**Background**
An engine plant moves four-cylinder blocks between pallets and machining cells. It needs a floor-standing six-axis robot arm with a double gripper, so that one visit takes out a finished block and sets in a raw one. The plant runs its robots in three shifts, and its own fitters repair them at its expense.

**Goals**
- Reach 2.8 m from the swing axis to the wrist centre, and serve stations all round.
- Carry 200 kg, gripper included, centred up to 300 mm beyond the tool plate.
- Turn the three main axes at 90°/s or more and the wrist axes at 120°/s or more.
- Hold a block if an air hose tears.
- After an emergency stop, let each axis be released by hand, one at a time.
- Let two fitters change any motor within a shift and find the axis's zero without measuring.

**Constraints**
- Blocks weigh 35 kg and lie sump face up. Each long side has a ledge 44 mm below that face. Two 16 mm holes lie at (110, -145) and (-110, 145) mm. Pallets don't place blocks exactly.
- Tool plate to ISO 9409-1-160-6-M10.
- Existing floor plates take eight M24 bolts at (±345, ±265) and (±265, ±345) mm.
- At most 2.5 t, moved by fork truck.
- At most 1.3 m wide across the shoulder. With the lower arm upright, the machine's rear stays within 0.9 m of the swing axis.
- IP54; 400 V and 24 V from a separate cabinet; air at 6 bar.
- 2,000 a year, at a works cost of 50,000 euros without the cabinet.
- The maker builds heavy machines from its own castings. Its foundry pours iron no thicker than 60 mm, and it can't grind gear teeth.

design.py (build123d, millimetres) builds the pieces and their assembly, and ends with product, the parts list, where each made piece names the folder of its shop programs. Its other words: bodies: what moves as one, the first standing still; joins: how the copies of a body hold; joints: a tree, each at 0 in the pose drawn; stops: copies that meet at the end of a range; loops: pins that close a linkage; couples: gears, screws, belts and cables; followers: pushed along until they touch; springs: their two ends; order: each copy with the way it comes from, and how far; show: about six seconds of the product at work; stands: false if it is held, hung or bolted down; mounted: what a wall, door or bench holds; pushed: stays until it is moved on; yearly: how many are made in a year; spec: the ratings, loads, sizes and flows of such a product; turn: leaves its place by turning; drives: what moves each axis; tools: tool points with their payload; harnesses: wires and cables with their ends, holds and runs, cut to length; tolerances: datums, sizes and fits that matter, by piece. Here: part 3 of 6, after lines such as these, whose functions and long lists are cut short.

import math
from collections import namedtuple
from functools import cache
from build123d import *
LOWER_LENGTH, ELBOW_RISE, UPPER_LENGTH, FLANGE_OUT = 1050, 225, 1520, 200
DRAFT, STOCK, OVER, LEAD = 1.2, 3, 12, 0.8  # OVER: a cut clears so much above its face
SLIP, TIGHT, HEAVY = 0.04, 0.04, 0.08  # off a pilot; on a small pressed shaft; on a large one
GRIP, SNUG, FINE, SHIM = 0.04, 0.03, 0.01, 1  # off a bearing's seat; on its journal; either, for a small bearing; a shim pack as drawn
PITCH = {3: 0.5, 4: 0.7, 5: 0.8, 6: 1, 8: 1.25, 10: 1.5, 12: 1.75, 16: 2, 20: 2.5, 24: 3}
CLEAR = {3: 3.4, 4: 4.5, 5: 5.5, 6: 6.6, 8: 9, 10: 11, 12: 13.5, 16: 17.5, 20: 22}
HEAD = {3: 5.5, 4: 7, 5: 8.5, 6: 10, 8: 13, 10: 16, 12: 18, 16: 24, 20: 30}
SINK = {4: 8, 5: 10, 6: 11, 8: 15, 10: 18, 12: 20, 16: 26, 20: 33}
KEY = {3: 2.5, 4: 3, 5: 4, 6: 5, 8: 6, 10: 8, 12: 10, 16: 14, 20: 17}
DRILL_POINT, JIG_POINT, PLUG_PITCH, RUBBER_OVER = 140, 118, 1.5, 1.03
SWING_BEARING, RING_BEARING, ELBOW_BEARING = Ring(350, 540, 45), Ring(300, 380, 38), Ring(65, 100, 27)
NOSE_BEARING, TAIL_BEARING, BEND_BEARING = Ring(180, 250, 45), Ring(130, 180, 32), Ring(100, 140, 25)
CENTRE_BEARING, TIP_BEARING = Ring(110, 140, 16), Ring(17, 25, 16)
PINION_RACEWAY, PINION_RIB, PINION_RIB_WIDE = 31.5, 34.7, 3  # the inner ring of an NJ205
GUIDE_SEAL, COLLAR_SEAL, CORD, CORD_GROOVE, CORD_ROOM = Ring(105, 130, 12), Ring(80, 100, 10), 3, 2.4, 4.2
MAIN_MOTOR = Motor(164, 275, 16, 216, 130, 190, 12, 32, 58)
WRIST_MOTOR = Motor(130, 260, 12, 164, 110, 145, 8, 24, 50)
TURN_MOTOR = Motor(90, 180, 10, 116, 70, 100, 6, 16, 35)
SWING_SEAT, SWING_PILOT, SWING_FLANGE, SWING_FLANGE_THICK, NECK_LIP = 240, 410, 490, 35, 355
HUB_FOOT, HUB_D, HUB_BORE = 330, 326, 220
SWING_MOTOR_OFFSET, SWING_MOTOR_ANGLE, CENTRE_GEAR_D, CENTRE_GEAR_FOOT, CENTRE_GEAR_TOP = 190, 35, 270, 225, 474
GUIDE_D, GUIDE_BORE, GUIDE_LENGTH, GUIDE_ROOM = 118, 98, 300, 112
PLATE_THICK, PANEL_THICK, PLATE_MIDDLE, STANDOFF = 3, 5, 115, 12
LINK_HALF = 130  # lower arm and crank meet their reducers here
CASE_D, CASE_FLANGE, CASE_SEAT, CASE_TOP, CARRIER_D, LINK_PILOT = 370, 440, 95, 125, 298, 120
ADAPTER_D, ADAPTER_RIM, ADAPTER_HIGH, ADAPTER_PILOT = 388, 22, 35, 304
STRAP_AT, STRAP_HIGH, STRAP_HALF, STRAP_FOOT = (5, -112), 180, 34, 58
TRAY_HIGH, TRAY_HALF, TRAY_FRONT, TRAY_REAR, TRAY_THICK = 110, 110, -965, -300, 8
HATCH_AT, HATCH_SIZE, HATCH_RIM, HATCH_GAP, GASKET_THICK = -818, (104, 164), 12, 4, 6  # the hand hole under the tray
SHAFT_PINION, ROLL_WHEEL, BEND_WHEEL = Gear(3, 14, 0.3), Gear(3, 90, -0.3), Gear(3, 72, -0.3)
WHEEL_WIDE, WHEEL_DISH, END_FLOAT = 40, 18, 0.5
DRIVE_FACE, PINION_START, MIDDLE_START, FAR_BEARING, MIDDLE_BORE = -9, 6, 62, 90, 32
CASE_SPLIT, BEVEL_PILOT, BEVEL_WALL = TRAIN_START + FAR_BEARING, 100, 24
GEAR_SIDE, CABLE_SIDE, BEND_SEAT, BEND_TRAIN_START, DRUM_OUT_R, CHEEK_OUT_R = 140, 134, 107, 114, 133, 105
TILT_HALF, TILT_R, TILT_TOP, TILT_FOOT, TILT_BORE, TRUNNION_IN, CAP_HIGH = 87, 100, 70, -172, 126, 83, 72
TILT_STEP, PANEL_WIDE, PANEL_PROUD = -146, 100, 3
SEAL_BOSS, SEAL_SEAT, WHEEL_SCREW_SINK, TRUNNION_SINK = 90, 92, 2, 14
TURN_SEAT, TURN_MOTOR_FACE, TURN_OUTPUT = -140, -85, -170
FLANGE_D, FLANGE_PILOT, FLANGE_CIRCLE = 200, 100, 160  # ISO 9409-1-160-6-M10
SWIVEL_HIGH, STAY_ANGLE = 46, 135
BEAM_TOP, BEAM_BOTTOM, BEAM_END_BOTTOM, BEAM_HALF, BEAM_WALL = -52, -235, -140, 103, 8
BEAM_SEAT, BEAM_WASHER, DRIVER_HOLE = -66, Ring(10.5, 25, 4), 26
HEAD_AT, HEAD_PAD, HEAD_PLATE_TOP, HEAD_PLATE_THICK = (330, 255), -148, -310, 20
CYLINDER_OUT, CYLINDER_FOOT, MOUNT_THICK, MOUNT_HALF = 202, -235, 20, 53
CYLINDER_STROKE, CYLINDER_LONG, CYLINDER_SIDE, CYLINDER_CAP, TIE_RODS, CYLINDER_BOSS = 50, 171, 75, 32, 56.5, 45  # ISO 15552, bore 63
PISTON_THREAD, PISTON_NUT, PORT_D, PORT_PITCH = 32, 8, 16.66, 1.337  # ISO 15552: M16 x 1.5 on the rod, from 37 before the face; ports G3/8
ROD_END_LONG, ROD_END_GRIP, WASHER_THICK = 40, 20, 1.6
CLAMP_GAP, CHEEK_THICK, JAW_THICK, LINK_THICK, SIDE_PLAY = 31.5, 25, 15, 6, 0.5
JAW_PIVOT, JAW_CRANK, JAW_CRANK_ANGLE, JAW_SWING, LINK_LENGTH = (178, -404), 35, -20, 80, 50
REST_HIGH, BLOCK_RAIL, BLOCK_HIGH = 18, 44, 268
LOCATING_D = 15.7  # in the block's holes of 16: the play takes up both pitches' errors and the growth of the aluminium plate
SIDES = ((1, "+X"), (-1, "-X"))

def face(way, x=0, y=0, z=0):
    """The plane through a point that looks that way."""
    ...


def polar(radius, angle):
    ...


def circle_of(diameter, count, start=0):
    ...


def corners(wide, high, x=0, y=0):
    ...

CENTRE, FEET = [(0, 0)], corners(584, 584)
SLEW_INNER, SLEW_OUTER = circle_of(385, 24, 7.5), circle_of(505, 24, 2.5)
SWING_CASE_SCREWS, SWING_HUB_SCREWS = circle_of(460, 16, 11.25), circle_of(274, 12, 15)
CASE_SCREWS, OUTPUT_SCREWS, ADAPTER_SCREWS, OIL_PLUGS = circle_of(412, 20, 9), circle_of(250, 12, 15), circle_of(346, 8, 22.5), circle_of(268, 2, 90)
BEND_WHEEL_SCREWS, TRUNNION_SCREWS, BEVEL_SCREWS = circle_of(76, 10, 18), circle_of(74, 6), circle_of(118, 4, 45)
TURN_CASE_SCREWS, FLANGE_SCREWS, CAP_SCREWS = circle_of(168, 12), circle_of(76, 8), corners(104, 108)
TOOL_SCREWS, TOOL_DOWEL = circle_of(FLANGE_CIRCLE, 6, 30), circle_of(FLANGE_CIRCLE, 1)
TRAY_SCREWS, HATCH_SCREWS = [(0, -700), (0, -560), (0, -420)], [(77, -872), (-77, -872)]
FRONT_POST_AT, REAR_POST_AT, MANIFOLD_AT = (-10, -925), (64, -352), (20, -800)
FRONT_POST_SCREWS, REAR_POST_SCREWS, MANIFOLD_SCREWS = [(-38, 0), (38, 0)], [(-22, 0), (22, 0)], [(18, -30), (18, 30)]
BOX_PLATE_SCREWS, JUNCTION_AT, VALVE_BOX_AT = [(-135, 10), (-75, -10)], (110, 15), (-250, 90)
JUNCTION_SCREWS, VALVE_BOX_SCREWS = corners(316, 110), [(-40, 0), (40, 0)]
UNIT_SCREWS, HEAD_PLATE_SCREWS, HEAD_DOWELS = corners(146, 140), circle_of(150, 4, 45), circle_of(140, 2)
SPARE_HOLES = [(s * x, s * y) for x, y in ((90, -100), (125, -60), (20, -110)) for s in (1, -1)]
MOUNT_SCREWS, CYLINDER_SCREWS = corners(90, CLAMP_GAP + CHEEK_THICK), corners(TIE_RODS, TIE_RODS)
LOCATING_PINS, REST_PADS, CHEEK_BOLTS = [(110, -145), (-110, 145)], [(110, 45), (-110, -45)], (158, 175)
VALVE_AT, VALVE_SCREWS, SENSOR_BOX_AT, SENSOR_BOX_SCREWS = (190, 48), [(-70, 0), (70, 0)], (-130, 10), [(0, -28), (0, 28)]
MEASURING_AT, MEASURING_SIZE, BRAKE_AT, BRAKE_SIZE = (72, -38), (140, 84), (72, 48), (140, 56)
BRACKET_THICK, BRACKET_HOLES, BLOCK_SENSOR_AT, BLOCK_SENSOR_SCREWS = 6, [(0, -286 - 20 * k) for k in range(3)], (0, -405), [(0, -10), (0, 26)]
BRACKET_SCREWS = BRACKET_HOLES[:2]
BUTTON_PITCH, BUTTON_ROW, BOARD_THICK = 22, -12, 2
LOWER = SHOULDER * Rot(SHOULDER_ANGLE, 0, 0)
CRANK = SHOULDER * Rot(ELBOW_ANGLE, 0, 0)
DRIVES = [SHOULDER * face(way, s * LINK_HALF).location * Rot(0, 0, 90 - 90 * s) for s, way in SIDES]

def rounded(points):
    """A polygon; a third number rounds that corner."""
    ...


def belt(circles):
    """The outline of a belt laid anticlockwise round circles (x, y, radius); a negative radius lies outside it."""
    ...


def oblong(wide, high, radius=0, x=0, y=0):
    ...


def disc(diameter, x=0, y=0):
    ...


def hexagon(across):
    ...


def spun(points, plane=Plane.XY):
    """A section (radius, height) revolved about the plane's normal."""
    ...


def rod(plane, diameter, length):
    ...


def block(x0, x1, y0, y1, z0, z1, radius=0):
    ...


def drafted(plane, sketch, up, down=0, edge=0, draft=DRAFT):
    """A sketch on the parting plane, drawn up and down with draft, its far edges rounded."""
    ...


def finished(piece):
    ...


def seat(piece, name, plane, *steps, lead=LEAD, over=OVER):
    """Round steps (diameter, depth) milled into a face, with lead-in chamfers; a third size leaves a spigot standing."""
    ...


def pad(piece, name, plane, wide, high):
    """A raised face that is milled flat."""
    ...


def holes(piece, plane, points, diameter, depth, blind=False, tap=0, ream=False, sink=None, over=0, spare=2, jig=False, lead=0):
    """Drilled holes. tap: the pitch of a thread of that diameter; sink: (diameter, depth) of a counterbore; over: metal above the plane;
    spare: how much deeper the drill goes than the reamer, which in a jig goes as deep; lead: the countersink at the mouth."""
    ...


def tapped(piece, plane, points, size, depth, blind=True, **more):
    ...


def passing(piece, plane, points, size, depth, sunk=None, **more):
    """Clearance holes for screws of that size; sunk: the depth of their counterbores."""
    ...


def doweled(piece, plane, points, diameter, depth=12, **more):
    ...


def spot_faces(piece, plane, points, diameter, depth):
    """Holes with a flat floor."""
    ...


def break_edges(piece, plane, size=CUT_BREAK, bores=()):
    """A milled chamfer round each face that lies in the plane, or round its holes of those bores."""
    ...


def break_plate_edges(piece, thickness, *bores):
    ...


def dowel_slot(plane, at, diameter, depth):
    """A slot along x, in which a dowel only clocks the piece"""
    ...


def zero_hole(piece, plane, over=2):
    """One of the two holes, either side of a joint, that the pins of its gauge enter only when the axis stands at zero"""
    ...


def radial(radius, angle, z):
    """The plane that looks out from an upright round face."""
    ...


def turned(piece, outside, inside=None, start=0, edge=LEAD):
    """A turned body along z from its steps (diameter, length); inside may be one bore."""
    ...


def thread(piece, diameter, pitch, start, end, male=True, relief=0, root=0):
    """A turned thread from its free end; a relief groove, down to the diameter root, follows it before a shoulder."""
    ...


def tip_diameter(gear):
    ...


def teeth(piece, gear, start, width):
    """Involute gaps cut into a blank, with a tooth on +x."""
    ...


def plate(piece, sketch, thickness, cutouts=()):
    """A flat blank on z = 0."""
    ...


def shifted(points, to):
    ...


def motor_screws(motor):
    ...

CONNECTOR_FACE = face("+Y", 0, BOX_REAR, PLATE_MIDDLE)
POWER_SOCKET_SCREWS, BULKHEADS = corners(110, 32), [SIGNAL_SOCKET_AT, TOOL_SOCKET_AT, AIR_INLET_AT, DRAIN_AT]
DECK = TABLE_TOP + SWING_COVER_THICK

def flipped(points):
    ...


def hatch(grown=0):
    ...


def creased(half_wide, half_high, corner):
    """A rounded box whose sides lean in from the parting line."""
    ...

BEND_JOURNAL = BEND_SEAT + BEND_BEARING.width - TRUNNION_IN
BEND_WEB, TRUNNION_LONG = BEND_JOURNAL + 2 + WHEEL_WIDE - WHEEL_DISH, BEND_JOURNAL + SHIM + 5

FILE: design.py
def make_bend_wheel():
    with BuildPart() as wheel:  # laid on flange sealant
        turned(wheel, [(BEND_BEARING.bore + SNUG, BEND_JOURNAL), (116, 2), (tip_diameter(BEND_WHEEL), WHEEL_WIDE)], [(40, BEND_WEB), (176, WHEEL_DISH)])
        teeth(wheel, BEND_WHEEL, BEND_JOURNAL + 2, WHEEL_WIDE)
        passing(wheel, face("+Z", z=BEND_WEB), BEND_WHEEL_SCREWS, 12, BEND_WEB, sunk=WHEEL_SCREW_SINK)
    return finished(wheel)


def make_cable_trunnion():
    with BuildPart() as trunnion:
        turned(trunnion, [(BEND_BEARING.bore + SNUG, BEND_JOURNAL + SHIM), (116, 5)], 52)
        passing(trunnion, face("+Z", z=TRUNNION_LONG), TRUNNION_SCREWS, 8, TRUNNION_LONG, sunk=TRUNNION_SINK)
    return finished(trunnion)


TILT_ROWS = [(-142, 96, 96, 92), (-90, 90, 90, 72), (-36, 83, 82, 52), (18, 79, 77, 44), (TILT_TOP + 10, 78, 77, 42)]  # height, half depth, half width, corner
STAY_FACE, TILT_ZERO_FACE, TURN_ZERO = radial(TILT_R, STAY_ANGLE, -124), face("+Y", 0, 91), 105


@cache
def tilt_housing_skin():
    with BuildPart() as skin:
        body = loft([Plane.XY.offset(z) * creased(wide, deep, corner) for z, deep, wide, corner in TILT_ROWS])
        add(spun([(0, TILT_FOOT - 10), (TILT_R - 2, TILT_FOOT - 10), (TILT_R - 2, TILT_STEP - 1), (TILT_R, TILT_STEP), (TILT_R, -112, 6), (80, -96), (0, -96)]))
        reach = STOCK + 2
        add(rod(face("+X", -120), 124, 240) & drafted(face("-Y"), oblong(2 * (TILT_HALF + reach), 200), 110, 110))
        gusset = [(62, -116, 4), (68, 36, 4), (20, -72, 6)]
        collar = rounded(gusset + [(-x, z, r) for x, z, r in gusset[::-1]])  # two gussets rise to the trunnions, with a raised panel between them
        for outline, proud in ((collar, 2 * PANEL_PROUD), (oblong(PANEL_WIDE, 180), PANEL_PROUD)):
            within = drafted(face("-Y"), outline, 110, 110) & rod(face("+Z", z=-120), 2 * TILT_R - 2, 220)
            for side, _ in SIDES:
                add((Pos(0, side * proud) * body) & within)
        add(drafted(TILT_ZERO_FACE.offset(-19), disc(30), 19, edge=3, draft=6))
        add(drafted(face("-Y"), oblong(2 * (TILT_R + reach), TILT_TOP - TILT_FOOT + 2 * reach, 0, 0, (TILT_TOP + TILT_FOOT) / 2), 110, 110), mode=Mode.INTERSECT)
    return skin.part


@cache
def tilt_housing_room():
    with BuildPart() as room:
        add(spun([(0, TILT_FOOT - 40), (90, TILT_FOOT - 40), (90, TURN_SEAT - STOCK), (72, TURN_SEAT - STOCK), (72, -101), (32, -101), (32, TURN_MOTOR_FACE + STOCK), (TILT_BORE / 2, TURN_MOTOR_FACE + STOCK), (TILT_BORE / 2, TILT_TOP + 40), (0, TILT_TOP + 40)]))
    return room.part


def make_tilt_housing():
    with BuildPart() as tilt:
        add(tilt_housing_skin())
        add(tilt_housing_room(), mode=Mode.SUBTRACT)
        seat(tilt, "reducer seat", face("-Z", z=TILT_FOOT), (2 * TILT_R + 4, 0), (186, TURN_SEAT - TILT_FOOT), (150, -102 - TILT_FOOT))
        seat(tilt, "cap face", face("+Z", z=TILT_TOP), (196, 0))
        seat(tilt, "motor seat", face("+Z", z=TURN_MOTOR_FACE), (TILT_BORE - 4, 0), (TURN_MOTOR.pilot, 17), lead=0)
        for side, way in SIDES:
            seat(tilt, "trunnion seat", face(way, side * TILT_HALF), (128, 0), (BEND_BEARING.bore + SNUG + SLIP, TILT_HALF - TRUNNION_IN), *[(52, 31)] * (side > 0), over=22)
        tapped(tilt, face("-X", -TRUNNION_IN), BEND_WHEEL_SCREWS, 12, 36.5, blind=False)
        tapped(tilt, face("+X", TRUNNION_IN), TRUNNION_SCREWS, 8, 16)
        tapped(tilt, face("-Z", z=TURN_SEAT), TURN_CASE_SCREWS, 8, 13)
        tapped(tilt, face("-Z", z=TURN_MOTOR_FACE - 17), motor_screws(TURN_MOTOR), 6, 17, blind=False)
        tapped(tilt, face("+Z", z=TILT_TOP), CAP_SCREWS, 6, 14)
        tapped(tilt, STAY_FACE, CENTRE, 8, 13)
        zero_hole(tilt, TILT_ZERO_FACE)
        zero_hole(tilt, radial(TILT_R, TURN_ZERO, STAY_FACE.origin.Z))
    return finished(tilt)


@cache
def motor_cap_skin():
    with BuildPart() as skin:
        below = Plane.XY.offset(-STOCK)
        dome = drafted(below, oblong(152, 156, 42), CAP_HIGH + STOCK, edge=24, draft=3)
        add(dome)
        for side, _ in SIDES:  # the housing's panels run on over the cap
            add((Pos(0, side * PANEL_PROUD) * dome) & drafted(below, oblong(PANEL_WIDE - 3, 200), CAP_HIGH, draft=3))
        add(spun([(0, -STOCK), (TILT_BORE / 2 + 3, -STOCK), (TILT_BORE / 2, CAP_HIGH - 6, 18), (0, CAP_HIGH - 6)]), mode=Mode.SUBTRACT)
    return skin.part


def make_motor_cap():
    with BuildPart() as cap:
        add(motor_cap_skin())
        pad(cap, "joint face", face("-Z"), 156, 160 + 2 * PANEL_PROUD)
        passing(cap, face("+Z", z=CAP_HIGH), CAP_SCREWS, 6, CAP_HIGH, sunk=22)
    return finished(cap)


def make_tool_flange():
    with BuildPart() as flange:  # ISO 9409-1-160-6-M10
        high = FLANGE_OUT + TURN_OUTPUT
        turned(flange, [(FLANGE_D, 24), (118, high - 24), (50 - SLIP, 4)], [(FLANGE_PILOT, 8), (24, high - 4)])
        passing(flange, face("-Z", z=8), FLANGE_SCREWS, 10, high - 8, sunk=10)
        tapped(flange, face("-Z"), TOOL_SCREWS, 10, 24, blind=False)
        doweled(flange, face("-Z"), TOOL_DOWEL, 10)
        zero_hole(flange, radial(FLANGE_D / 2, TURN_ZERO, 12), over=0)
    return finished(flange)


# ================================================================ hose pack
TRAY_TOP = TRAY_HIGH + TRAY_THICK
POST_THICK, HOSE_D, HOSE_BUSH_D, HOSE_BUSH_AT, BUSH_HOSES = 50, 19, 84, (0, 226), circle_of(48, 4)
FRONT_POST_HOSES = shifted(BUSH_HOSES, HOSE_BUSH_AT)
REAR_POST_HOSES = [(-22, 182), (22, 182), (-22, 156), (22, 156), (-22, 96), (22, 96)]
TRAY_FIXINGS = shifted(FRONT_POST_SCREWS, FRONT_POST_AT) + shifted(REAR_POST_SCREWS, REAR_POST_AT) + shifted(MANIFOLD_SCREWS, MANIFOLD_AT)
BOX_FIXINGS = shifted(JUNCTION_SCREWS, JUNCTION_AT) + shifted(VALVE_BOX_SCREWS, VALVE_BOX_AT)


def make_hose_tray():
    with BuildPart() as tray:  # shuts the tube's hand hole; the manifold is laid on sealant over its opening
        cutouts = [disc(CLEAR[10], *at) for at in TRAY_SCREWS + HATCH_SCREWS] + [disc(CLEAR[8], *at) for at in TRAY_FIXINGS] + [disc(44, 0, MANIFOLD_AT[1])]
        plate(tray, oblong(2 * TRAY_HALF, TRAY_REAR - TRAY_FRONT, 8, 0, (TRAY_FRONT + TRAY_REAR) / 2), TRAY_THICK, cutouts)
        break_plate_edges(tray, TRAY_THICK)
    return finished(tray)


def make_tray_gasket():
    with BuildPart() as gasket:  # squeezed by a third when the tray lies on its bosses
        extrude(hatch(HATCH_RIM - 1).cut(hatch(1)), GASKET_THICK)
    return gasket.part


def hose_post(post, right, screws):
    plate(post, rounded(right + [(-x, y, r) for x, y, r in right[::-1]]), POST_THICK)
    tapped(post, face("-Y", z=POST_THICK / 2), screws, 8, 19)


def make_front_post():
    with BuildPart() as post:
        hose_post(post, [(52, 0, 2), (52, 28, 6), (22, 44, 14), (28, 146, 14), (72, 174, 14), (72, 280, 20)], FRONT_POST_SCREWS)
        seat(post, "bush seat", face("+Z", *HOSE_BUSH_AT, POST_THICK), (HOSE_BUSH_D, POST_THICK + 0.5))
    return finished(post)


def make_rear_post():
    with BuildPart() as post:
        hose_post(post, [(42, 0, 2), (46, 140, 22), (38, 198, 14)], REAR_POST_SCREWS)
        holes(post, face("+Z", z=POST_THICK), REAR_POST_HOSES, HOSE_D + 0.5, POST_THICK)
    return finished(post)


def make_box_plate():
    with BuildPart() as panel:
        outline = rounded([(-320, 60, 8), (-190, 40, 20), (-130, -60, 20), (280, -60, 8), (280, 90, 8), (-140, 90, 20), (-180, 120, 8), (-320, 120, 8)])
        plate(panel, outline, 6)
        top = face("+Z", z=6)
        passing(panel, top, BOX_PLATE_SCREWS, 10, 6)
        tapped(panel, top, BOX_FIXINGS, 6, 6, blind=False)
        break_plate_edges(panel, 6)
    return finished(panel)


# ================================================================ gripper
def beam_outline(wall=0):
    (u, v), h = HEAD_AT, BEAM_HALF - wall
    half = [(u + h, -h, 150 - wall), (u + h, v + h - 3, 16 - wall), (u - h, v + h - 3, 16 - wall), (u - h, h, 20 + wall)]
    return rounded(half + [(-x, -y, r) for x, y, r in half])


def beam_body(wall=0):
    """Z-shaped from above; the underside rises toward each head."""
    low, high, v = BEAM_BOTTOM + wall, BEAM_END_BOTTOM + wall, wall / 2
    side = rounded([(-400, 0), (-400, high), (v - 172, high, 12), (v - 92, low, 12), (92 - v, low, 12), (172 - v, high, 12), (400, high), (400, 0)])
    return drafted(Plane.XY.offset(BEAM_TOP - wall), beam_outline(wall), 0, 200) & Solid.extrude(Plane.YZ.offset(-500) * side, (1000, 0, 0))


HEAD_PADS = [face("-Z", s * HEAD_AT[0], s * HEAD_AT[1], HEAD_PAD) for s in (1, -1)]
BEAM_FIXINGS = shifted(VALVE_SCREWS, VALVE_AT) + shifted(SENSOR_BOX_SCREWS, SENSOR_BOX_AT)


@cache
def gripper_beam_skin():
    with BuildPart() as skin:
        add(beam_body())
        add(drafted(Plane.XY.offset(BEAM_TOP), disc(200), -SWIVEL_HIGH - BEAM_TOP + STOCK, draft=5))
        for plane in HEAD_PADS:
            add(drafted(plane.offset(-12), oblong(176, 176, 10), 12 + STOCK, draft=5))
    return skin.part


@cache
def gripper_beam_room():
    with BuildPart() as room:
        add(beam_body(BEAM_WALL))
        add(block(-105, 105, -110, 110, 0, BEAM_SEAT - STOCK), mode=Mode.SUBTRACT)
        add(rod(face("-Z", z=-20), FLANGE_PILOT - 2 * STOCK, 70))
        for plane in HEAD_PADS:
            extrude(plane * oblong(170, 160, 10), -24, mode=Mode.SUBTRACT)
            add(rod(plane.offset(-40), 90, 70))
        add([rod(face("+Z", *at, BEAM_BOTTOM), 24, 18) for at in BEAM_FIXINGS], mode=Mode.SUBTRACT)
    return room.part


def make_gripper_beam():
    with BuildPart() as beam:
        add(gripper_beam_skin())
        add(gripper_beam_room(), mode=Mode.SUBTRACT)
        top, grip = face("+Z", z=-SWIVEL_HIGH), -SWIVEL_HIGH - BEAM_SEAT
        seat(beam, "swivel seat", top, (204, 0), (FLANGE_PILOT, grip + STOCK + 1))
        passing(beam, top, TOOL_SCREWS, 10, grip + STOCK)
        doweled(beam, top, TOOL_DOWEL, 10, jig=True)
        spot_faces(beam, face("-Z", z=BEAM_BOTTOM), TOOL_SCREWS, DRIVER_HOLE, BEAM_SEAT - BEAM_BOTTOM)  # the washers' seats, and the driver's way to them
        holes(beam, face("-Z", z=BEAM_BOTTOM), CENTRE, 25, BEAM_WALL)  # air and signals come down from the swivel
        for plane in HEAD_PADS:
            pad(beam, "head pad", plane, 178, 178)
            tapped(beam, plane, UNIT_SCREWS, 10, 24, blind=False)
            doweled(beam, plane, HEAD_DOWELS, 10, jig=True)
        tapped(beam, face("-Z", z=BEAM_BOTTOM), flipped(BEAM_FIXINGS), 6, 18, blind=False)
        for plane in (top, HEAD_PADS[0]):
            break_edges(beam, plane)
    return finished(beam)

def make_head_plate():
    with BuildPart() as head:
        g, top = CLAMP_GAP / 2, face("+Z", z=HEAD_PLATE_THICK)
        half = [(65, -195, 10), (146, -195, 10), (146, -g), (185, -g, 2), (185, g, 2), (146, g), (146, 66, 10), (70, 100, 30)]
        plate(head, rounded(half + [(-x, -y, *r) for x, y, *r in half]), HEAD_PLATE_THICK)
        passing(head, face("-Z"), HEAD_PLATE_SCREWS, 10, HEAD_PLATE_THICK, sunk=11)
        holes(head, face("-Z"), flipped(LOCATING_PINS + REST_PADS), 16, HEAD_PLATE_THICK, ream=True)
        holes(head, face("-Y", 0, -g, HEAD_PLATE_THICK / 2), [(s * r, 0) for r in CHEEK_BOLTS for s in (1, -1)], 10, CLAMP_GAP, ream=True)
        doweled(head, top, HEAD_DOWELS, 10, jig=True)
        passing(head, face("-Z"), flipped(SPARE_HOLES), 6, HEAD_PLATE_THICK)
        break_plate_edges(head, HEAD_PLATE_THICK, SINK[10], 16, CLEAR[6])
    return finished(head)


def make_locating_pin():
    with BuildPart() as pin:
        turned(pin, [(16 + TIGHT, 19), (34, REST_HIGH), (LOCATING_D, 16)], start=-19, edge=1.5)
    return finished(pin)


def make_rest_pad():
    with BuildPart() as rest:
        turned(rest, [(16 + TIGHT, 19), (24, REST_HIGH)], start=-19)
    return finished(rest)


CHEEK_BOLT_HIGH = HEAD_PLATE_TOP - HEAD_PLATE_THICK / 2
CHEEK_TOP, CHEEK_EDGE = CYLINDER_FOOT - MOUNT_THICK, CYLINDER_OUT + MOUNT_HALF


def make_clamp_cheek():
    with BuildPart() as cheek:
        (x, z), inner = JAW_PIVOT, CYLINDER_OUT - MOUNT_HALF
        notch = [(CYLINDER_OUT + 20, CHEEK_TOP), (CYLINDER_OUT + 20, CHEEK_TOP - 12, 3), (CYLINDER_OUT - 20, CHEEK_TOP - 12, 3), (CYLINDER_OUT - 20, CHEEK_TOP)]  # for the cylinder's boss
        plate(cheek, rounded([(inner, CHEEK_TOP), (inner, -340, 12), (x - 22, z - 22, 20), (x + 26, z - 22, 20), (CHEEK_EDGE, -345, 20), (CHEEK_EDGE, CHEEK_TOP), *notch]), CHEEK_THICK)
        top = face("+Z", z=CHEEK_THICK)
        holes(cheek, top, [JAW_PIVOT], 15.98, CHEEK_THICK, ream=True)
        holes(cheek, top, [(r, CHEEK_BOLT_HIGH) for r in CHEEK_BOLTS], 10, CHEEK_THICK, ream=True)
        tapped(cheek, face("+Y", CYLINDER_OUT, CHEEK_TOP, CHEEK_THICK / 2), [(x, 0) for x, _ in MOUNT_SCREWS[:2]], 8, 17)
        tapped(cheek, face("+X", CHEEK_EDGE, 0, CHEEK_THICK / 2), [(z, 0) for _, z in BRACKET_HOLES], 6, 13)
    return finished(cheek)


def make_cylinder_flange():
    with BuildPart() as flange:  # takes the boss and the four screws of an ISO 15552 cylinder, bore 63
        plate(flange, oblong(2 * MOUNT_HALF, CLAMP_GAP + 2 * CHEEK_THICK, 4), MOUNT_THICK, [disc(CYLINDER_BOSS - 4)])
        seat(flange, "boss seat", face("-Z"), (CYLINDER_BOSS, MOUNT_THICK + 0.5))
        passing(flange, face("-Z"), CYLINDER_SCREWS, 8, MOUNT_THICK, sunk=9)
        passing(flange, face("-Z"), MOUNT_SCREWS, 8, MOUNT_THICK)
    return finished(flange)


def make_rod_end():
    with BuildPart() as eye:  # from its pin, with y along the piston rod
        right = [(JAW_THICK / 2, -10, 1), (JAW_THICK / 2, 13, 1.5), (CHEEK_THICK / 2, 15, 1), (CHEEK_THICK / 2, ROD_END_LONG, 0)]
        plate(eye, rounded(right + [(-x, y, r) for x, y, r in right[::-1]]), CHEEK_THICK)
        holes(eye, face("+X", JAW_THICK / 2, 0, CHEEK_THICK / 2), CENTRE, 10.05, JAW_THICK, ream=True)
        holes(eye, face("+Y", 0, ROD_END_LONG, CHEEK_THICK / 2), CENTRE, 16, ROD_END_GRIP + 3, blind=True, tap=PLUG_PITCH)
    return finished(eye)


def make_sensor_bracket():
    with BuildPart() as bracket:
        right = [(12, -266, 4), (29, -380, 20), (29, -452, 4)]
        window = disc(16, 0, -436)  # the sensor looks through it, under the cheek, at the block's side
        plate(bracket, rounded(right + [(-x, z, r) for x, z, r in right[::-1]]), BRACKET_THICK, [window] + [disc(CLEAR[6], *at) for at in BRACKET_SCREWS])
        tapped(bracket, face("+Z", z=BRACKET_THICK), shifted(BLOCK_SENSOR_SCREWS, BLOCK_SENSOR_AT), 4, BRACKET_THICK, blind=False)
    return finished(bracket)


def make_clamp_jaw():
    with BuildPart() as jaw:
        crank, top = polar(JAW_CRANK, JAW_CRANK_ANGLE), face("+Z", z=JAW_THICK)
        grip = HEAD_PLATE_TOP - HEAD_PLATE_THICK - REST_HIGH - BLOCK_RAIL - JAW_PIVOT[1]
        plate(jaw, rounded([(-76, grip, 2), (-76, -2, 4), (-5, -20, 20), (44, -28, 11), (51, -4, 11), (5, 21, 18), (-30, grip, 20)]), JAW_THICK)
        holes(jaw, top, CENTRE, 16.05, JAW_THICK, ream=True)
        holes(jaw, top, [crank], 10.05, JAW_THICK, ream=True)
    return finished(jaw)


def make_jaw_spacer():
    with BuildPart() as spacer:
        turned(spacer, [(26, (CLAMP_GAP - JAW_THICK - SIDE_PLAY) / 2)], 16.1, edge=0.5)
    return finished(spacer)


def make_clamp_link():
    with BuildPart() as link:
        plate(link, belt([(0, 0, 11), (LINK_LENGTH, 0, 11)]), LINK_THICK)
        holes(link, face("+Z", z=LINK_THICK), [(0, 0), (LINK_LENGTH, 0)], 9.98, LINK_THICK, ream=True)
    return finished(link)


# ================================================================ bought parts
def cap_screw(size, length):
    with BuildPart() as screw:
        r = HEAD[size] / 2
        add(spun([(0, -length), (size / 2 - 0.4, -length), (size / 2, 0.4 - length), (size / 2, 0), (r, 0), (r, 0.9 * size), (r - 0.1 * size, size), (0, size)]))
        extrude(Plane.XY.offset(size) * hexagon(KEY[size]), -0.55 * size, mode=Mode.SUBTRACT)
    return screw.part


def make_button_screw():
    with BuildPart() as screw:
        add(spun([(0, -10), (2.1, -10), (2.5, -9.6), (2.5, 0), (4.75, 0), (4.75, 0.4), (3.6, 2.2, 2), (2.1, 2.75), (0, 2.75)]))
        extrude(Plane.XY.offset(2.75) * hexagon(3), -1.6, mode=Mode.SUBTRACT)
    return screw.part


def set_screw(size, length):
    with BuildPart() as screw:
        turned(screw, [(size, length)], start=-length, edge=0.6)
        extrude(hexagon(size / 2), -0.39 * length, mode=Mode.SUBTRACT)
    return screw.part


@cache
def make_cheek_bolt():
    with BuildPart() as bolt:  # ISO 7379, 10 x 80
        turned(bolt, [(8, 13), (9.98, 80), (16, 7)], start=-93, edge=0.4)
        thread(bolt, 8, PITCH[8], -93, -80)
        extrude(Plane.XY.offset(7) * hexagon(5), -4.2, mode=Mode.SUBTRACT)
    return finished(bolt)


def make_button_boot():
    with BuildPart() as boot:  # its pip stands 0.5 off the brake release button
        r, lip = 6.5 * RUBBER_OVER, -PANEL_THICK - 2
        add(spun([(0, -3.4), (2, -3.4), (2, 0.5), (5, 0.5), (5, lip), (6.3, lip), (7.3, -PANEL_THICK), (r, -PANEL_THICK), (r, 0), (8.5, 0), (8.5, 1.5, 1), (0, 1.5)]))
    return boot.part


def shim(bore, outside):
    with BuildPart() as pack:  # peeled until its pair of tapered bearings has the right preload
        extrude(disc(outside).cut(disc(bore)), SHIM)
    return pack.part


def make_swing_shim():
    with BuildPart() as pack:  # peeled to the gap above the reducer's flange, so that the slewing bearing alone carries the frame; laid on sealant
        extrude(disc(SWING_FLANGE).cut(disc(SWING_PILOT + 4), *[disc(CLEAR[12], *at) for at in SWING_CASE_SCREWS]), SHIM)
    return pack.part


def hexagon_nut(size, across, high):
    with BuildPart() as nut:
        extrude(hexagon(across).cut(disc(size)), high)
    return nut.part


def make_washer():
    with BuildPart() as washer:
        extrude(disc(16).cut(disc(8.4)), WASHER_THICK)
    return washer.part


def dowel(diameter, length):
    with BuildPart() as pin:
        turned(pin, [(diameter, length)], edge=diameter / 10)
    return pin.part


def diamond_pin(diameter, shank, head):
    """A dowel that only clocks a piece about its pilot or its round dowel: the head bears on two lands, along y"""
    with BuildPart() as pin:
        turned(pin, [(diameter + SNUG, shank), (diameter - SLIP, head)], edge=diameter / 10)
        x, y = 0.33 * diameter, 0.68 * diameter
        extrude(Plane.XY.offset(shank) * disc(2 * diameter).cut(rounded([(x, 0), (0, y), (-x, 0), (0, -y)])), head, mode=Mode.SUBTRACT)
    return pin.part


def parallel_key(wide, high, length=22):
    with BuildPart() as key:
        extrude(belt([(0, (wide - length) / 2, wide / 2), (0, (length - wide) / 2, wide / 2)]), high)
    return key.part


def o_ring(bore):
    with BuildPart() as ring:
        Torus((bore + CORD) / 2, CORD / 2)
    return ring.part


def race(size, play):
    """The line between a bearing's rings; its row of rollers goes with the inner one."""
    middle, rise, b = (size.bore + size.outside) / 4 + play, min((size.outside - size.bore) / 8, 9), size.width
    return [(middle, 0), (middle, b / 4 - play), (middle + rise, b / 4 - play), (middle + rise, 3 * b / 4 + play), (middle, 3 * b / 4 + play), (middle, b)]


def cone_race(size, play):
    """A tapered bearing that is fitted in two halves: the cone, with its rollers, lifts out of the cup along z."""
    r, section = size.outside / 2 + play, (size.outside - size.bore) / 2
    return [(r - 3 * section / 8, 0), (r - section / 8, size.width)]


def ribbed_race(size, play):
    """An NJ bearing: the rollers stay in the outer ring, and the inner ring, with its one rib, lifts out of them along z."""
    way, rib, high = PINION_RACEWAY / 2 + play, PINION_RIB / 2 + play, size.width - PINION_RIB_WIDE - play
    return [(way, 0), (way, high), (rib, high), (rib, size.width)]


def inner_ring(size, line=race):
    with BuildPart() as ring:
        add(spun([(size.bore / 2, 0), *line(size, 0), (size.bore / 2, size.width)]))
    return ring.part


def outer_ring(size, line=race):
    with BuildPart() as ring:
        add(spun([(size.outside / 2, 0), *line(size, 0.05), (size.outside / 2, size.width)]))
    return ring.part


def plain_ring(size, play=0):
    with BuildPart() as ring:
        turned(ring, [(size.outside, size.width)], size.bore + play, edge=0.3)
    return ring.part


def make_hole_plug():
    with BuildPart() as plug:
        turned(plug, [(DRIVER_HOLE + 0.1, BEAM_WALL)], [(0, 2), (DRIVER_HOLE - 3, BEAM_WALL - 2)], edge=0.5)
    return plug.part


def lip_seal(size):
    with BuildPart() as seal:
        a, b, w = size.bore / 2, size.outside / 2, size.width
        add(spun([(a, 0), (a + (b - a) / 4, 0), (a + (b - a) / 3, w * 0.6), (b - (b - a) / 4, w * 0.6), (b - (b - a) / 4, 0), (b, 0), (b, w), (a, w)]))
    return seal.part


@cache
def make_swing_inner_ring():
    with BuildPart() as ring:
        add(inner_ring(SWING_BEARING))
        tapped(ring, face("-Z"), SLEW_INNER, 12, SWING_BEARING.width, blind=False)
    return finished(ring)


def make_swing_outer_ring():
    with BuildPart() as ring:
        add(outer_ring(SWING_BEARING))
        passing(ring, face("-Z"), SLEW_OUTER, 12, SWING_BEARING.width, sunk=13)
    return finished(ring)


def face_groove(bore, z, way):
    """The groove of an O-ring, which squeezes it by a fifth."""
    add(spun(corners(CORD_ROOM, CORD_GROOVE, bore / 2 + 0.9, z + way * CORD_GROOVE / 2)), mode=Mode.SUBTRACT)


SWING_FOOT = SWING_SEAT - SWING_FLANGE_THICK
SWING_O_RING, HUB_O_RING, CASE_O_RING, ADAPTER_O_RING, BEVEL_O_RING = 420, 232, 380, 314, 95
OUTER_O_RING, INNER_O_RING = 280, 215  # either side of the output screws, whose holes stand in oil
SWING_CARRIER_SINK = HUB_FOOT - 112 - SWING_FOOT


def make_swing_reducer_case():
    with BuildPart() as case:
        r = HUB_D / 2 + 0.1
        add(spun([(r, SWING_FOOT), (SWING_FLANGE / 2, SWING_FOOT), (SWING_FLANGE / 2, SWING_SEAT), ((SWING_PILOT - SLIP) / 2, SWING_SEAT), ((SWING_PILOT - SLIP) / 2, 262), (200, 266), (200, 320), (r, 320), (r, 295.1), (r + 18, 295.1), (r + 18, 234.9), (r, 234.9)]))
        face_groove(SWING_O_RING, SWING_SEAT, -1)
        passing(case, face("-Z", z=SWING_FOOT), SWING_CASE_SCREWS, 12, SWING_FLANGE_THICK)
    return finished(case)


def make_swing_reducer_carrier():
    with BuildPart() as carrier:  # with its cranks, two cycloidal discs and the centre gear's lower bearing
        r = HUB_D / 2
        add(spun([(GUIDE_SEAL.outside / 2, SWING_FOOT), (r, SWING_FOOT), (r, 235), (r + 18, 235), (r + 18, 295), (r, 295), (r, HUB_FOOT), ((HUB_BORE - SLIP) / 2, HUB_FOOT), ((HUB_BORE - SLIP) / 2, HUB_FOOT + 6), (GUIDE_SEAL.outside / 2, HUB_FOOT + 6)]))
        extrude(face("-Z", z=CENTRE_GEAR_FOOT - 0.1) * disc(GUIDE_SEAL.outside + 2).cut(disc(GUIDE_ROOM)), CENTRE_GEAR_FOOT - 0.1 - SWING_FOOT - GUIDE_SEAL.width)
        face_groove(HUB_O_RING, HUB_FOOT, -1)
        passing(carrier, face("-Z", z=SWING_FOOT), SWING_HUB_SCREWS, 16, HUB_FOOT - SWING_FOOT, sunk=SWING_CARRIER_SINK)
    return finished(carrier)


def make_centre_gear():
    with BuildPart() as gear:
        length, recess = CENTRE_GEAR_TOP - CENTRE_GEAR_FOOT, (CENTRE_BEARING.outside - SNUG, CENTRE_BEARING.width)
        turned(gear, [(GUIDE_SEAL.outside - 0.1, length - 34), (160, 12), (CENTRE_GEAR_D, 22)], [(GUIDE_ROOM, length - recess[1] - 2), (132, 2), recess], start=CENTRE_GEAR_FOOT)
    return gear.part


def make_swing_input_gear():
    with BuildPart() as gear:
        turned(gear, [(2 * SWING_MOTOR_OFFSET - CENTRE_GEAR_D - 1, 28), (50, 14)], MAIN_MOTOR.shaft - 0.03, start=-52)
    return gear.part


@cache
def make_reducer_case():
    with BuildPart() as case:
        r, fit = CARRIER_D / 2 + 0.1, (CASE_D - SLIP) / 2
        add(spun([(r, 10), (fit, 10), (fit, CASE_SEAT), (CASE_FLANGE / 2, CASE_SEAT), (CASE_FLANGE / 2, CASE_TOP), (ADAPTER_PILOT / 2, CASE_TOP), (ADAPTER_PILOT / 2, 117), (r, 117), (r, 88.1), (r + 14, 88.1), (r + 14, 35.9), (r, 35.9)]))
        face_groove(CASE_O_RING, CASE_SEAT, 1)
        face_groove(ADAPTER_O_RING, CASE_TOP, -1)
        passing(case, face("+Z", z=CASE_TOP), CASE_SCREWS, 12, CASE_TOP - CASE_SEAT)
        tapped(case, face("+Z", z=CASE_TOP), ADAPTER_SCREWS, 10, 22)
    return finished(case)


OUTPUT_GRIP = 102


def make_reducer_carrier():
    with BuildPart() as carrier:  # with its cranks and two cycloidal discs
        r, pilot = CARRIER_D / 2, (LINK_PILOT - SLIP) / 2
        add(spun([(0, -6), (pilot, -6), (pilot, 0), (158, 0), (158, 8), (r, 8), (r, 36), (r + 14, 36), (r + 14, 88), (r, 88), (r, 117), (25.5, 117), (25.5, 40), (0, 40)]))
        for bore in (OUTER_O_RING, INNER_O_RING):
            face_groove(bore, 0, 1)
        passing(carrier, face("+Z", z=117), OUTPUT_SCREWS, 16, 117, sunk=117 - OUTPUT_GRIP)
    return finished(carrier)


def input_gear(motor, diameter, length):
    with BuildPart() as gear:
        turned(gear, [(diameter, length - 10)], [(0, length - motor.reach), (motor.shaft - 0.03, motor.reach - 10)], start=-length)
    return gear.part


TURN_CASE_FOOT = TURN_SEAT - 20


def make_turn_reducer_case():
    with BuildPart() as case:  # packed with grease and laid on flange sealant
        add(spun([(60.1, TURN_CASE_FOOT), (91.5, TURN_CASE_FOOT), (91.5, TURN_SEAT), (74.98, TURN_SEAT), (74.98, -104), (60.1, -104), (60.1, -117.9), (67.1, -117.9), (67.1, -146.1), (60.1, -146.1)]))
        passing(case, face("-Z", z=TURN_CASE_FOOT), TURN_CASE_SCREWS, 8, 20)
    return finished(case)


@cache
def make_turn_reducer_carrier():
    with BuildPart() as carrier:
        add(spun([(0, TURN_OUTPUT + 5), (25, TURN_OUTPUT + 5), (25, TURN_OUTPUT), (60, TURN_OUTPUT), (60, -146), (67, -146), (67, -118), (60, -118), (60, -106), (13.5, -106), (13.5, -152), (0, -152)]))
        tapped(carrier, face("-Z", z=TURN_OUTPUT), FLANGE_SCREWS, 10, 22)
    return finished(carrier)


def motor_bore(motor):
    return 0.78 * motor.side


SOCKET_PLATE = face("-Y", 0, -MAIN_MOTOR.side / 2, MAIN_MOTOR.length - 42)
SOCKET_HIGH, MAIN_SOCKETS, WRIST_SOCKETS = 10, [(0, 0), (0, 27)], [(-20, 0), (20, 0)]  # power, resolver
MOTOR_KEY_FACE = face("+X", WRIST_MOTOR.shaft / 2 - 4, 0, 13 - WRIST_MOTOR.reach)


def motor_case(motor):
    """A servo motor's housing from its flange at z = 0, with channels for the screws along its corners."""
    with BuildPart() as case:
        half, notch = motor.side / 2, motor.circle / math.sqrt(8) - 1.2 * motor.screw
        quarter = [(half, notch, 5), (notch, notch, 4), (notch, half, 5)]
        extrude(oblong(motor.side, motor.side), motor.flange)
        add(rod(Plane.XY, motor.corner, motor.flange), mode=Mode.INTERSECT)
        section = rounded([(c * x - s * y, s * x + c * y, r) for c, s in ((1, 0), (0, 1), (-1, 0), (0, -1)) for x, y, r in quarter])
        body, rear = extrude(section, motor.length, mode=Mode.PRIVATE), face("+Z", z=motor.length)
        add(body.fillet(4, body.faces().sort_by(Axis.Z)[-1].edges()))
        add(rod(face("-Z"), motor.pilot - SLIP, 3.5))
        face_groove(motor.pilot + 4, 0, 1)
        extrude(rear.offset(-18) * disc(2 * motor.side).cut(Face(section.outer_wire().offset_2d(-1))), 1.5, mode=Mode.SUBTRACT)  # the end cover's seam
        if motor is MAIN_MOTOR:
            extrude(SOCKET_PLATE * oblong(92, 72, 5), 6, both=True)
            add([rod(Plane(SOCKET_PLATE.location * Pos(*at)), d, SOCKET_HIGH) for at, d in zip(MAIN_SOCKETS + corners(76, 56), (30, 18, *[HEAD[5]] * 4))])
            extrude(rear * oblong(96, 96, 6), 1.5)
            add([rod(face("+Z", *at, motor.length), HEAD[5], 5) for at in corners(80, 80)])
            extrude(face("+X", half, 0, motor.length - 75) * oblong(32, 50, 2), 1)  # type plate
        add(rod(face("+Z", z=motor.flange), motor_bore(motor), motor.length - motor.flange - 10), mode=Mode.SUBTRACT)
        add(rod(face("+Z", z=-4), motor.shaft + 3.1, motor.length), mode=Mode.SUBTRACT)
        passing(case, face("+Z", z=motor.flange), motor_screws(motor), motor.screw, motor.flange)
    return case.part


def motor_insert(motor, bore, start, end):
    with BuildPart() as insert:
        turned(insert, [(motor_bore(motor), (end - start) * motor.length)], bore, start=start * motor.length)
    return insert.part


def motor_stator(motor):
    return motor_insert(motor, 0.55 * motor.side + 1, 0.09, 0.68)


def motor_brake(motor):
    return motor_insert(motor, motor.shaft + 3.6, 0.7, 0.86)


def motor_resolver(motor):
    return motor_insert(motor, motor.shaft + 3.6, 0.88, 0.93)


def motor_rotor(motor):
    with BuildPart() as rotor:
        journal = motor.shaft + 3
        turned(rotor, [(motor.shaft, motor.reach - 4), (journal, 0.11 * motor.length + 4), (0.55 * motor.side, 0.55 * motor.length), (journal, 0.34 * motor.length - 4.2)], start=-motor.reach)
        if motor is WRIST_MOTOR:
            add(MOTOR_KEY_FACE.location * parallel_key(8, 7), mode=Mode.SUBTRACT)
    return rotor.part


BEVEL_CENTRE, BEVEL_FLANGE, BEVEL_GROOVE = BEND_TRAIN_START + DRIVE_FACE, 12, -8


def make_bevel_case():
    with BuildPart() as case:  # sealed at both shafts; the O-ring on its pilot shuts the gear chamber's floor
        turned(case, [(BEVEL_PILOT - 2, BEVEL_CENTRE + 18), (BEVEL_PILOT - SLIP, 20), (134, BEVEL_FLANGE)], [(0, 16), (WRIST_MOTOR.shaft + 0.1, BEVEL_CENTRE + 22 + BEVEL_FLANGE)], start=-BEVEL_CENTRE - 38)
        add(rod(face("+X", z=-BEVEL_CENTRE), 40.1, 60), mode=Mode.SUBTRACT)
        add(spun(corners(2 * CORD_GROOVE, CORD_ROOM, BEVEL_PILOT / 2, BEVEL_GROOVE)), mode=Mode.SUBTRACT)
        passing(case, face("+Z", z=BEVEL_FLANGE), BEVEL_SCREWS, 8, BEVEL_FLANGE)
    return finished(case)


def make_bevel_output():
    with BuildPart() as shaft:
        turned(shaft, [(WRIST_MOTOR.shaft, BEVEL_CENTRE + 21.8 + WRIST_MOTOR.reach)], start=-BEVEL_CENTRE - 21.8)
    return shaft.part


def make_bevel_input():
    with BuildPart() as sleeve:  # the motor's keyed shaft slides into it
        turned(sleeve, [(40, 32)], WRIST_MOTOR.shaft + 0.02, start=12.5)
        add(block(0, WRIST_MOTOR.shaft / 2 + 3.3, -4, 4, 0, 50), mode=Mode.SUBTRACT)
    return sleeve.part


def studded(section, size, length, pitch=None):
    """A fitting that stands on z = 0 and screws in by its own stud."""
    with BuildPart() as fitting:
        add(spun([(0, -length), (size / 2, -length), (size / 2, 0), *section]))
        thread(fitting, size, pitch or PITCH[size], -length, 0)
    return finished(fitting)


@cache
def end_buffer(diameter, high, size):
    return studded([(diameter / 2, 0), (diameter / 2, 4), (diameter / 2 - 5, high, 6), (0, high)], size, 14)


@cache
def make_grease_nipple():
    return studded([(4, 0), (4, 3), (2.3, 4.5), (3.3, 7.5, 1.5), (2, 10), (0, 10)], 6, 5.5)


BANJO_R, BANJO_PORT = 12, 13


@cache
def make_banjo_valve():
    return studded([(BANJO_R, 0), (BANJO_R, 24, 2), (7, 24), (7, 32, 1), (0, 32)], PORT_D, 8, PORT_PITCH)


@cache
def make_oil_plug():
    return studded([(11, 0), (11, 5, 1), (4, 5), (4, 1), (0, 1)], 16, 12, PLUG_PITCH)


@cache
def cable_clamp(bore, high):
    """A split, lined clamp on a stem with an M8 stud; the bundle runs along y."""
    with BuildPart() as clamp:
        add(studded([(8, 0), (8, 6), (6, 8), (6, high), (0, high)], 8, 11))
        add(rod(face("+Y", 0, -11, high), bore + 10, 22))
        add(rod(face("+Y", 0, -11, high), bore, 22), mode=Mode.SUBTRACT)
        thread(clamp, 8, PITCH[8], -11, 0)
    return finished(clamp)


def grommet(hole, bore, grip, lip=True):
    with BuildPart() as rubber:
        turned(rubber, [(hole + 4, 3)] * lip + [(hole * RUBBER_OVER, grip), (hole + 8, 8)], bore, start=-grip - 3 * lip)
    return rubber.part


def make_hose_bush():
    with BuildPart() as bush:
        r, half = HOSE_BUSH_D * RUBBER_OVER / 2, POST_THICK / 2
        lip = [(r, half), (r + 7, half), (r + 5, half + 14, 10), (0, half + 14)]
        add(spun(lip + [(x, -z, *rest) for x, z, *rest in lip[::-1]]))
        holes(bush, face("+Z", z=half + 14), BUSH_HOSES, HOSE_D + 0.5, POST_THICK + 28)
    return bush.part


@cache
def make_standoff():
    with BuildPart() as post:
        extrude(hexagon(5.5), STANDOFF)
        add(rod(face("-Z"), 3, 4))
        thread(post, 3, PITCH[3], -4, 0)
        tapped(post, face("+Z", z=STANDOFF), CENTRE, 3, 8)
    return finished(post)


def make_power_socket():
    with BuildPart() as socket:
        extrude(oblong(120, 43, 4), 5)
        extrude(Plane.XY.offset(-12) * oblong(90, 35, 3), 40)
        extrude(Plane.XY.offset(28) * oblong(82, 28, 2), -14, mode=Mode.SUBTRACT)
        passing(socket, face("+Z", z=5), POWER_SOCKET_SCREWS, 4, 5)
    return finished(socket)


@cache
def make_bulkhead_socket():
    with BuildPart() as socket:
        turned(socket, [(20, 14), (28, 4), (23, 18)], [(0, 22), (18, 14)], start=-14)
        thread(socket, 20, 1.5, -14, 0)
    return finished(socket)


@cache
def make_bulkhead_nut():
    with BuildPart() as nut:
        extrude(hexagon(24), 5)
        holes(nut, face("+Z", z=5), CENTRE, 20, 5, tap=1.5)
    return finished(nut)


def box_unit(size, screws, thread_size, grip, lid=0):
    """A bought box on z = 0 that is screwed down through its floor or its lugs."""
    with BuildPart() as box:
        extrude(oblong(size[0], size[1], 6), size[2])
        fillet(box.faces().sort_by(Axis.Z)[-1].edges(), 3)
        if lid:
            extrude(Plane.XY.offset(size[2] - lid) * oblong(size[0] + 6, size[1] + 6, 9), lid - 4)
            add([rod(face("+Z", *at, size[2]), HEAD[6], 2.5) for at in corners(size[0] - 24, size[1] - 24)])
        if abs(screws[0][0]) > size[0] / 2:
            extrude(oblong(2 * abs(screws[0][0]) + 14, size[1] - 20, 5), grip)
        passing(box, face("+Z", z=grip), screws, thread_size, grip, sunk=0, over=size[2] - grip)
    return finished(box)


JUNCTION_SIZE, VALVE_BOX_SIZE, VALVE_SIZE, SENSOR_BOX_SIZE, MANIFOLD_SIZE = (296, 150, 120), (140, 56, 62), (170, 80, 62), (34, 76, 20), (90, 84, 72)
BLOCK_SENSOR_SIZE = (48, 78, 20)


@cache
def make_manifold():
    with BuildPart() as manifold:
        extrude(oblong(*MANIFOLD_SIZE[:2], 5), MANIFOLD_SIZE[2])
        add(rod(face("+X", MANIFOLD_SIZE[0] / 2, 0, 48), 40, 16))
        tapped(manifold, face("-Z"), flipped(MANIFOLD_SCREWS), 8, 19)
    return finished(manifold)


SWIVEL_D, SWIVEL_MIDDLE = 216, -23


def make_swivel_rotor():
    with BuildPart() as rotor:
        pilot = FLANGE_PILOT - SLIP
        turned(rotor, [(pilot, 6), (FLANGE_D, 7.9), (184, SWIVEL_HIGH - 15.8), (FLANGE_D, 7.9), (pilot, 6)], start=-SWIVEL_HIGH - 6)
        passing(rotor, face("+Z"), TOOL_SCREWS, 10, SWIVEL_HIGH)
        for plane in (face("+Z"), face("-Z", z=-SWIVEL_HIGH)):
            dowel_slot(plane, TOOL_DOWEL[0], 10, 12)
    return finished(rotor)


def make_swivel_stator():
    with BuildPart() as stator:  # with its torque stay on +x
        turned(stator, [(SWIVEL_D, 30)], 184.1, start=SWIVEL_MIDDLE - 15)
        high = FLANGE_OUT + STAY_FACE.origin.Z
        add(block(TILT_R + 1, TILT_R + 6, -13, 13, SWIVEL_MIDDLE, high + 8))  # a fork over the stay screw's head
        add(block(TILT_R, TILT_R + 7, -6.6, 6.6, high - 9, high + 9), mode=Mode.SUBTRACT)
    return finished(stator)


@cache
def make_compliance_unit():
    with BuildPart() as unit:
        extrude(face("-Z", z=HEAD_PAD) * oblong(168, 168, 10), 14)
        add(spun([(0, HEAD_PLATE_TOP), (92, HEAD_PLATE_TOP), (92, -282, 3), (62, -278), (62, -262), (92, -262), (92, -250, 3), (80, -248), (80, HEAD_PAD - 14), (0, HEAD_PAD - 14)]))
        passing(unit, face("+Z", z=HEAD_PAD), UNIT_SCREWS, 10, 14)
        tapped(unit, face("-Z", z=HEAD_PLATE_TOP), HEAD_PLATE_SCREWS, 10, 19)
        for plane in (face("+Z", z=HEAD_PAD), face("-Z", z=HEAD_PLATE_TOP)):
            holes(unit, plane, HEAD_DOWELS[:1], 10 + SNUG, 10)
            dowel_slot(plane, HEAD_DOWELS[1], 10, 10)
    return finished(unit)


BARREL_D, TIE_SUNK, SWITCH_LEAD, SWITCH_LONG = 70, 10, (17, -40, 50), 72
SWITCH_SCREW = face("+X", TIE_RODS / 2 + 5, -TIE_RODS / 2 - 8, SWITCH_LEAD[2] + SWITCH_LONG / 2)
PORT_FACES = [face("+X", CYLINDER_SIDE / 2, 0, z) for z in (CYLINDER_CAP / 2, CYLINDER_LONG - CYLINDER_CAP / 2)]


def make_cylinder_barrel():
    with BuildPart() as barrel:
        turned(barrel, [(BARREL_D, CYLINDER_LONG - 2 * CYLINDER_CAP)], 63.1, start=CYLINDER_CAP, edge=0)
    return barrel.part


@cache
def make_cylinder_front_cap():
    with BuildPart() as cap:
        extrude(oblong(CYLINDER_SIDE, CYLINDER_SIDE, 8), CYLINDER_CAP)
        add(rod(face("-Z"), CYLINDER_BOSS - 0.1, 29))
        holes(cap, face("+Z", z=CYLINDER_CAP), CENTRE, 20.1, CYLINDER_CAP + 29)
        tapped(cap, face("-Z"), CYLINDER_SCREWS, 8, CYLINDER_CAP, blind=False)
        holes(cap, PORT_FACES[0], CENTRE, PORT_D, 10, blind=True, tap=PORT_PITCH)
    return finished(cap)


@cache
def make_cylinder_rear_cap():
    with BuildPart() as cap:
        extrude(Plane.XY.offset(CYLINDER_LONG) * oblong(CYLINDER_SIDE, CYLINDER_SIDE, 8), -CYLINDER_CAP)
        add(rod(face("+Z", z=CYLINDER_LONG), CYLINDER_BOSS - 0.1, 4))
        passing(cap, face("+Z", z=CYLINDER_LONG), CYLINDER_SCREWS, 8, CYLINDER_CAP, sunk=TIE_SUNK)
        holes(cap, PORT_FACES[1], CENTRE, PORT_D, 10, blind=True, tap=PORT_PITCH)
    return finished(cap)


@cache
def make_cylinder_switch():
    with BuildPart() as switch:  # clamped on a tie screw; its two points are set to the open jaw and to the jaw on the block, which an empty jaw runs past
        (x, y, z), tie = SWITCH_LEAD, TIE_RODS / 2
        add(block(x - 7, tie + 8, y - 4, 8 - tie, z, z + SWITCH_LONG, 2))
        add([rod(Plane.XY, BARREL_D, CYLINDER_LONG), rod(face("+Z", tie, -tie), 8, CYLINDER_LONG), block(tie - 0.5, tie + 0.5, y - 5, -tie, 0, CYLINDER_LONG)], mode=Mode.SUBTRACT)
        passing(switch, SWITCH_SCREW.offset(3), CENTRE, 4, 8, sunk=3)
        tapped(switch, SWITCH_SCREW.offset(-5.5), CENTRE, 4, 12)
    return finished(switch)


def rod_pin_high(opening):
    """Height of the piston rod's pin with the jaw so far open."""
    x, z = shifted([polar(JAW_CRANK, JAW_CRANK_ANGLE + opening)], JAW_PIVOT)[0]
    return z + math.sqrt(LINK_LENGTH**2 - (x - CYLINDER_OUT) ** 2)


CLAMP_STROKE = rod_pin_high(JAW_SWING) - rod_pin_high(0)
CLAMP_SPARE = CYLINDER_STROKE - CLAMP_STROKE  # stroke that is left when the jaw meets the block


@cache
def make_cylinder_piston():
    with BuildPart() as piston:  # from the pin in its rod end
        tip, low = ROD_END_LONG - ROD_END_GRIP, CYLINDER_FOOT + CYLINDER_CAP + CLAMP_SPARE - rod_pin_high(0)
        turned(piston, [(16, PISTON_THREAD), (20, low - tip - PISTON_THREAD), (63, CYLINDER_LONG - 2 * CYLINDER_CAP - CYLINDER_STROKE)], start=tip)
        thread(piston, 16, PLUG_PITCH, tip, tip + PISTON_THREAD)
    return finished(piston)


def make_engine_block():
    with BuildPart() as engine:  # upside down, from its sump face
        half = [(126, 0), (126, -BLOCK_RAIL), (98, -BLOCK_RAIL), (98, -135, 30), (72, -170, 20), (80, -BLOCK_HIGH)]
        extrude(face("-Y", 0, 190) * rounded(half + [(-x, *rest) for x, *rest in half[::-1]]), 350)
        extrude(face("-Y", 0, 196) * rounded([(116, -5, 30), (130, -170, 90), (95, -BLOCK_HIGH, 20), (-95, -BLOCK_HIGH, 20), (-150, -170, 90), (-140, -5, 30)]), 22)
        bores = [face("+Z", 0, 85 * k - 112, -BLOCK_HIGH) for k in range(4)]
        add([block(-104, 104, at.origin.Y - 30, at.origin.Y + 30, 14 - BLOCK_HIGH, -120, 24) for at in bores])
        add([rod(face("+X", -116, y, z), 24, 232) for y, z in ((-130, -130), (-130, -245), (-60, -125), (0, -210), (60, -195), (60, -240), (160, -235))])
        add([rod(at, 79, 200) for at in bores], mode=Mode.SUBTRACT)
        add([block(-84, 84, at.origin.Y - 32, at.origin.Y + 32, -110, 20, 10) for at in bores], mode=Mode.SUBTRACT)
        holes(engine, face("+Z"), LOCATING_PINS, 16, 20)
    return finished(engine)


# ================================================================ places
def spots(frames, plane, points=CENTRE):
    """A place at each point of a plane, in each of the frames."""
    return [frame * plane.location * Pos(*point) for frame in (frames if isinstance(frames, list) else [frames]) for point in points]


def along(frames, *heights):
    return [frame * Pos(0, 0, z) for frame in frames for z in heights]


def meshing(gear, toward, mate, mate_turn):
    """The turn of a gear whose mate lies that way and is turned so far."""
    return toward + (180 + (toward + 180 - mate_turn) * mate.teeth) / gear.teeth


MAIN_BUNDLE, ARM_BUNDLE, TUBE_BUNDLE, MOTOR_BUNDLE, TOOL_BUNDLE, THIN_BUNDLE, WRIST_BUNDLE = 36, 23, 20, 16.5, 13, 11, 5
PANEL = CONNECTOR_FACE.location
PANEL_OUT, BOARD_FACE = face("+Z", z=PANEL_THICK), face("-Z", z=-STANDOFF - BOARD_THICK)
MEASURING_BOARD, BRAKE_BOARD = (PANEL * face("-Z", *at, -STANDOFF).location for at in (MEASURING_AT, BRAKE_AT))
STRAP = Pos(*STRAP_AT, DECK)
ADAPTERS = along(DRIVES, CASE_TOP)
OUTPUTS = [LOWER * face("+X", LINK_HALF).location, CRANK * face("-X", -LINK_HALF).location]
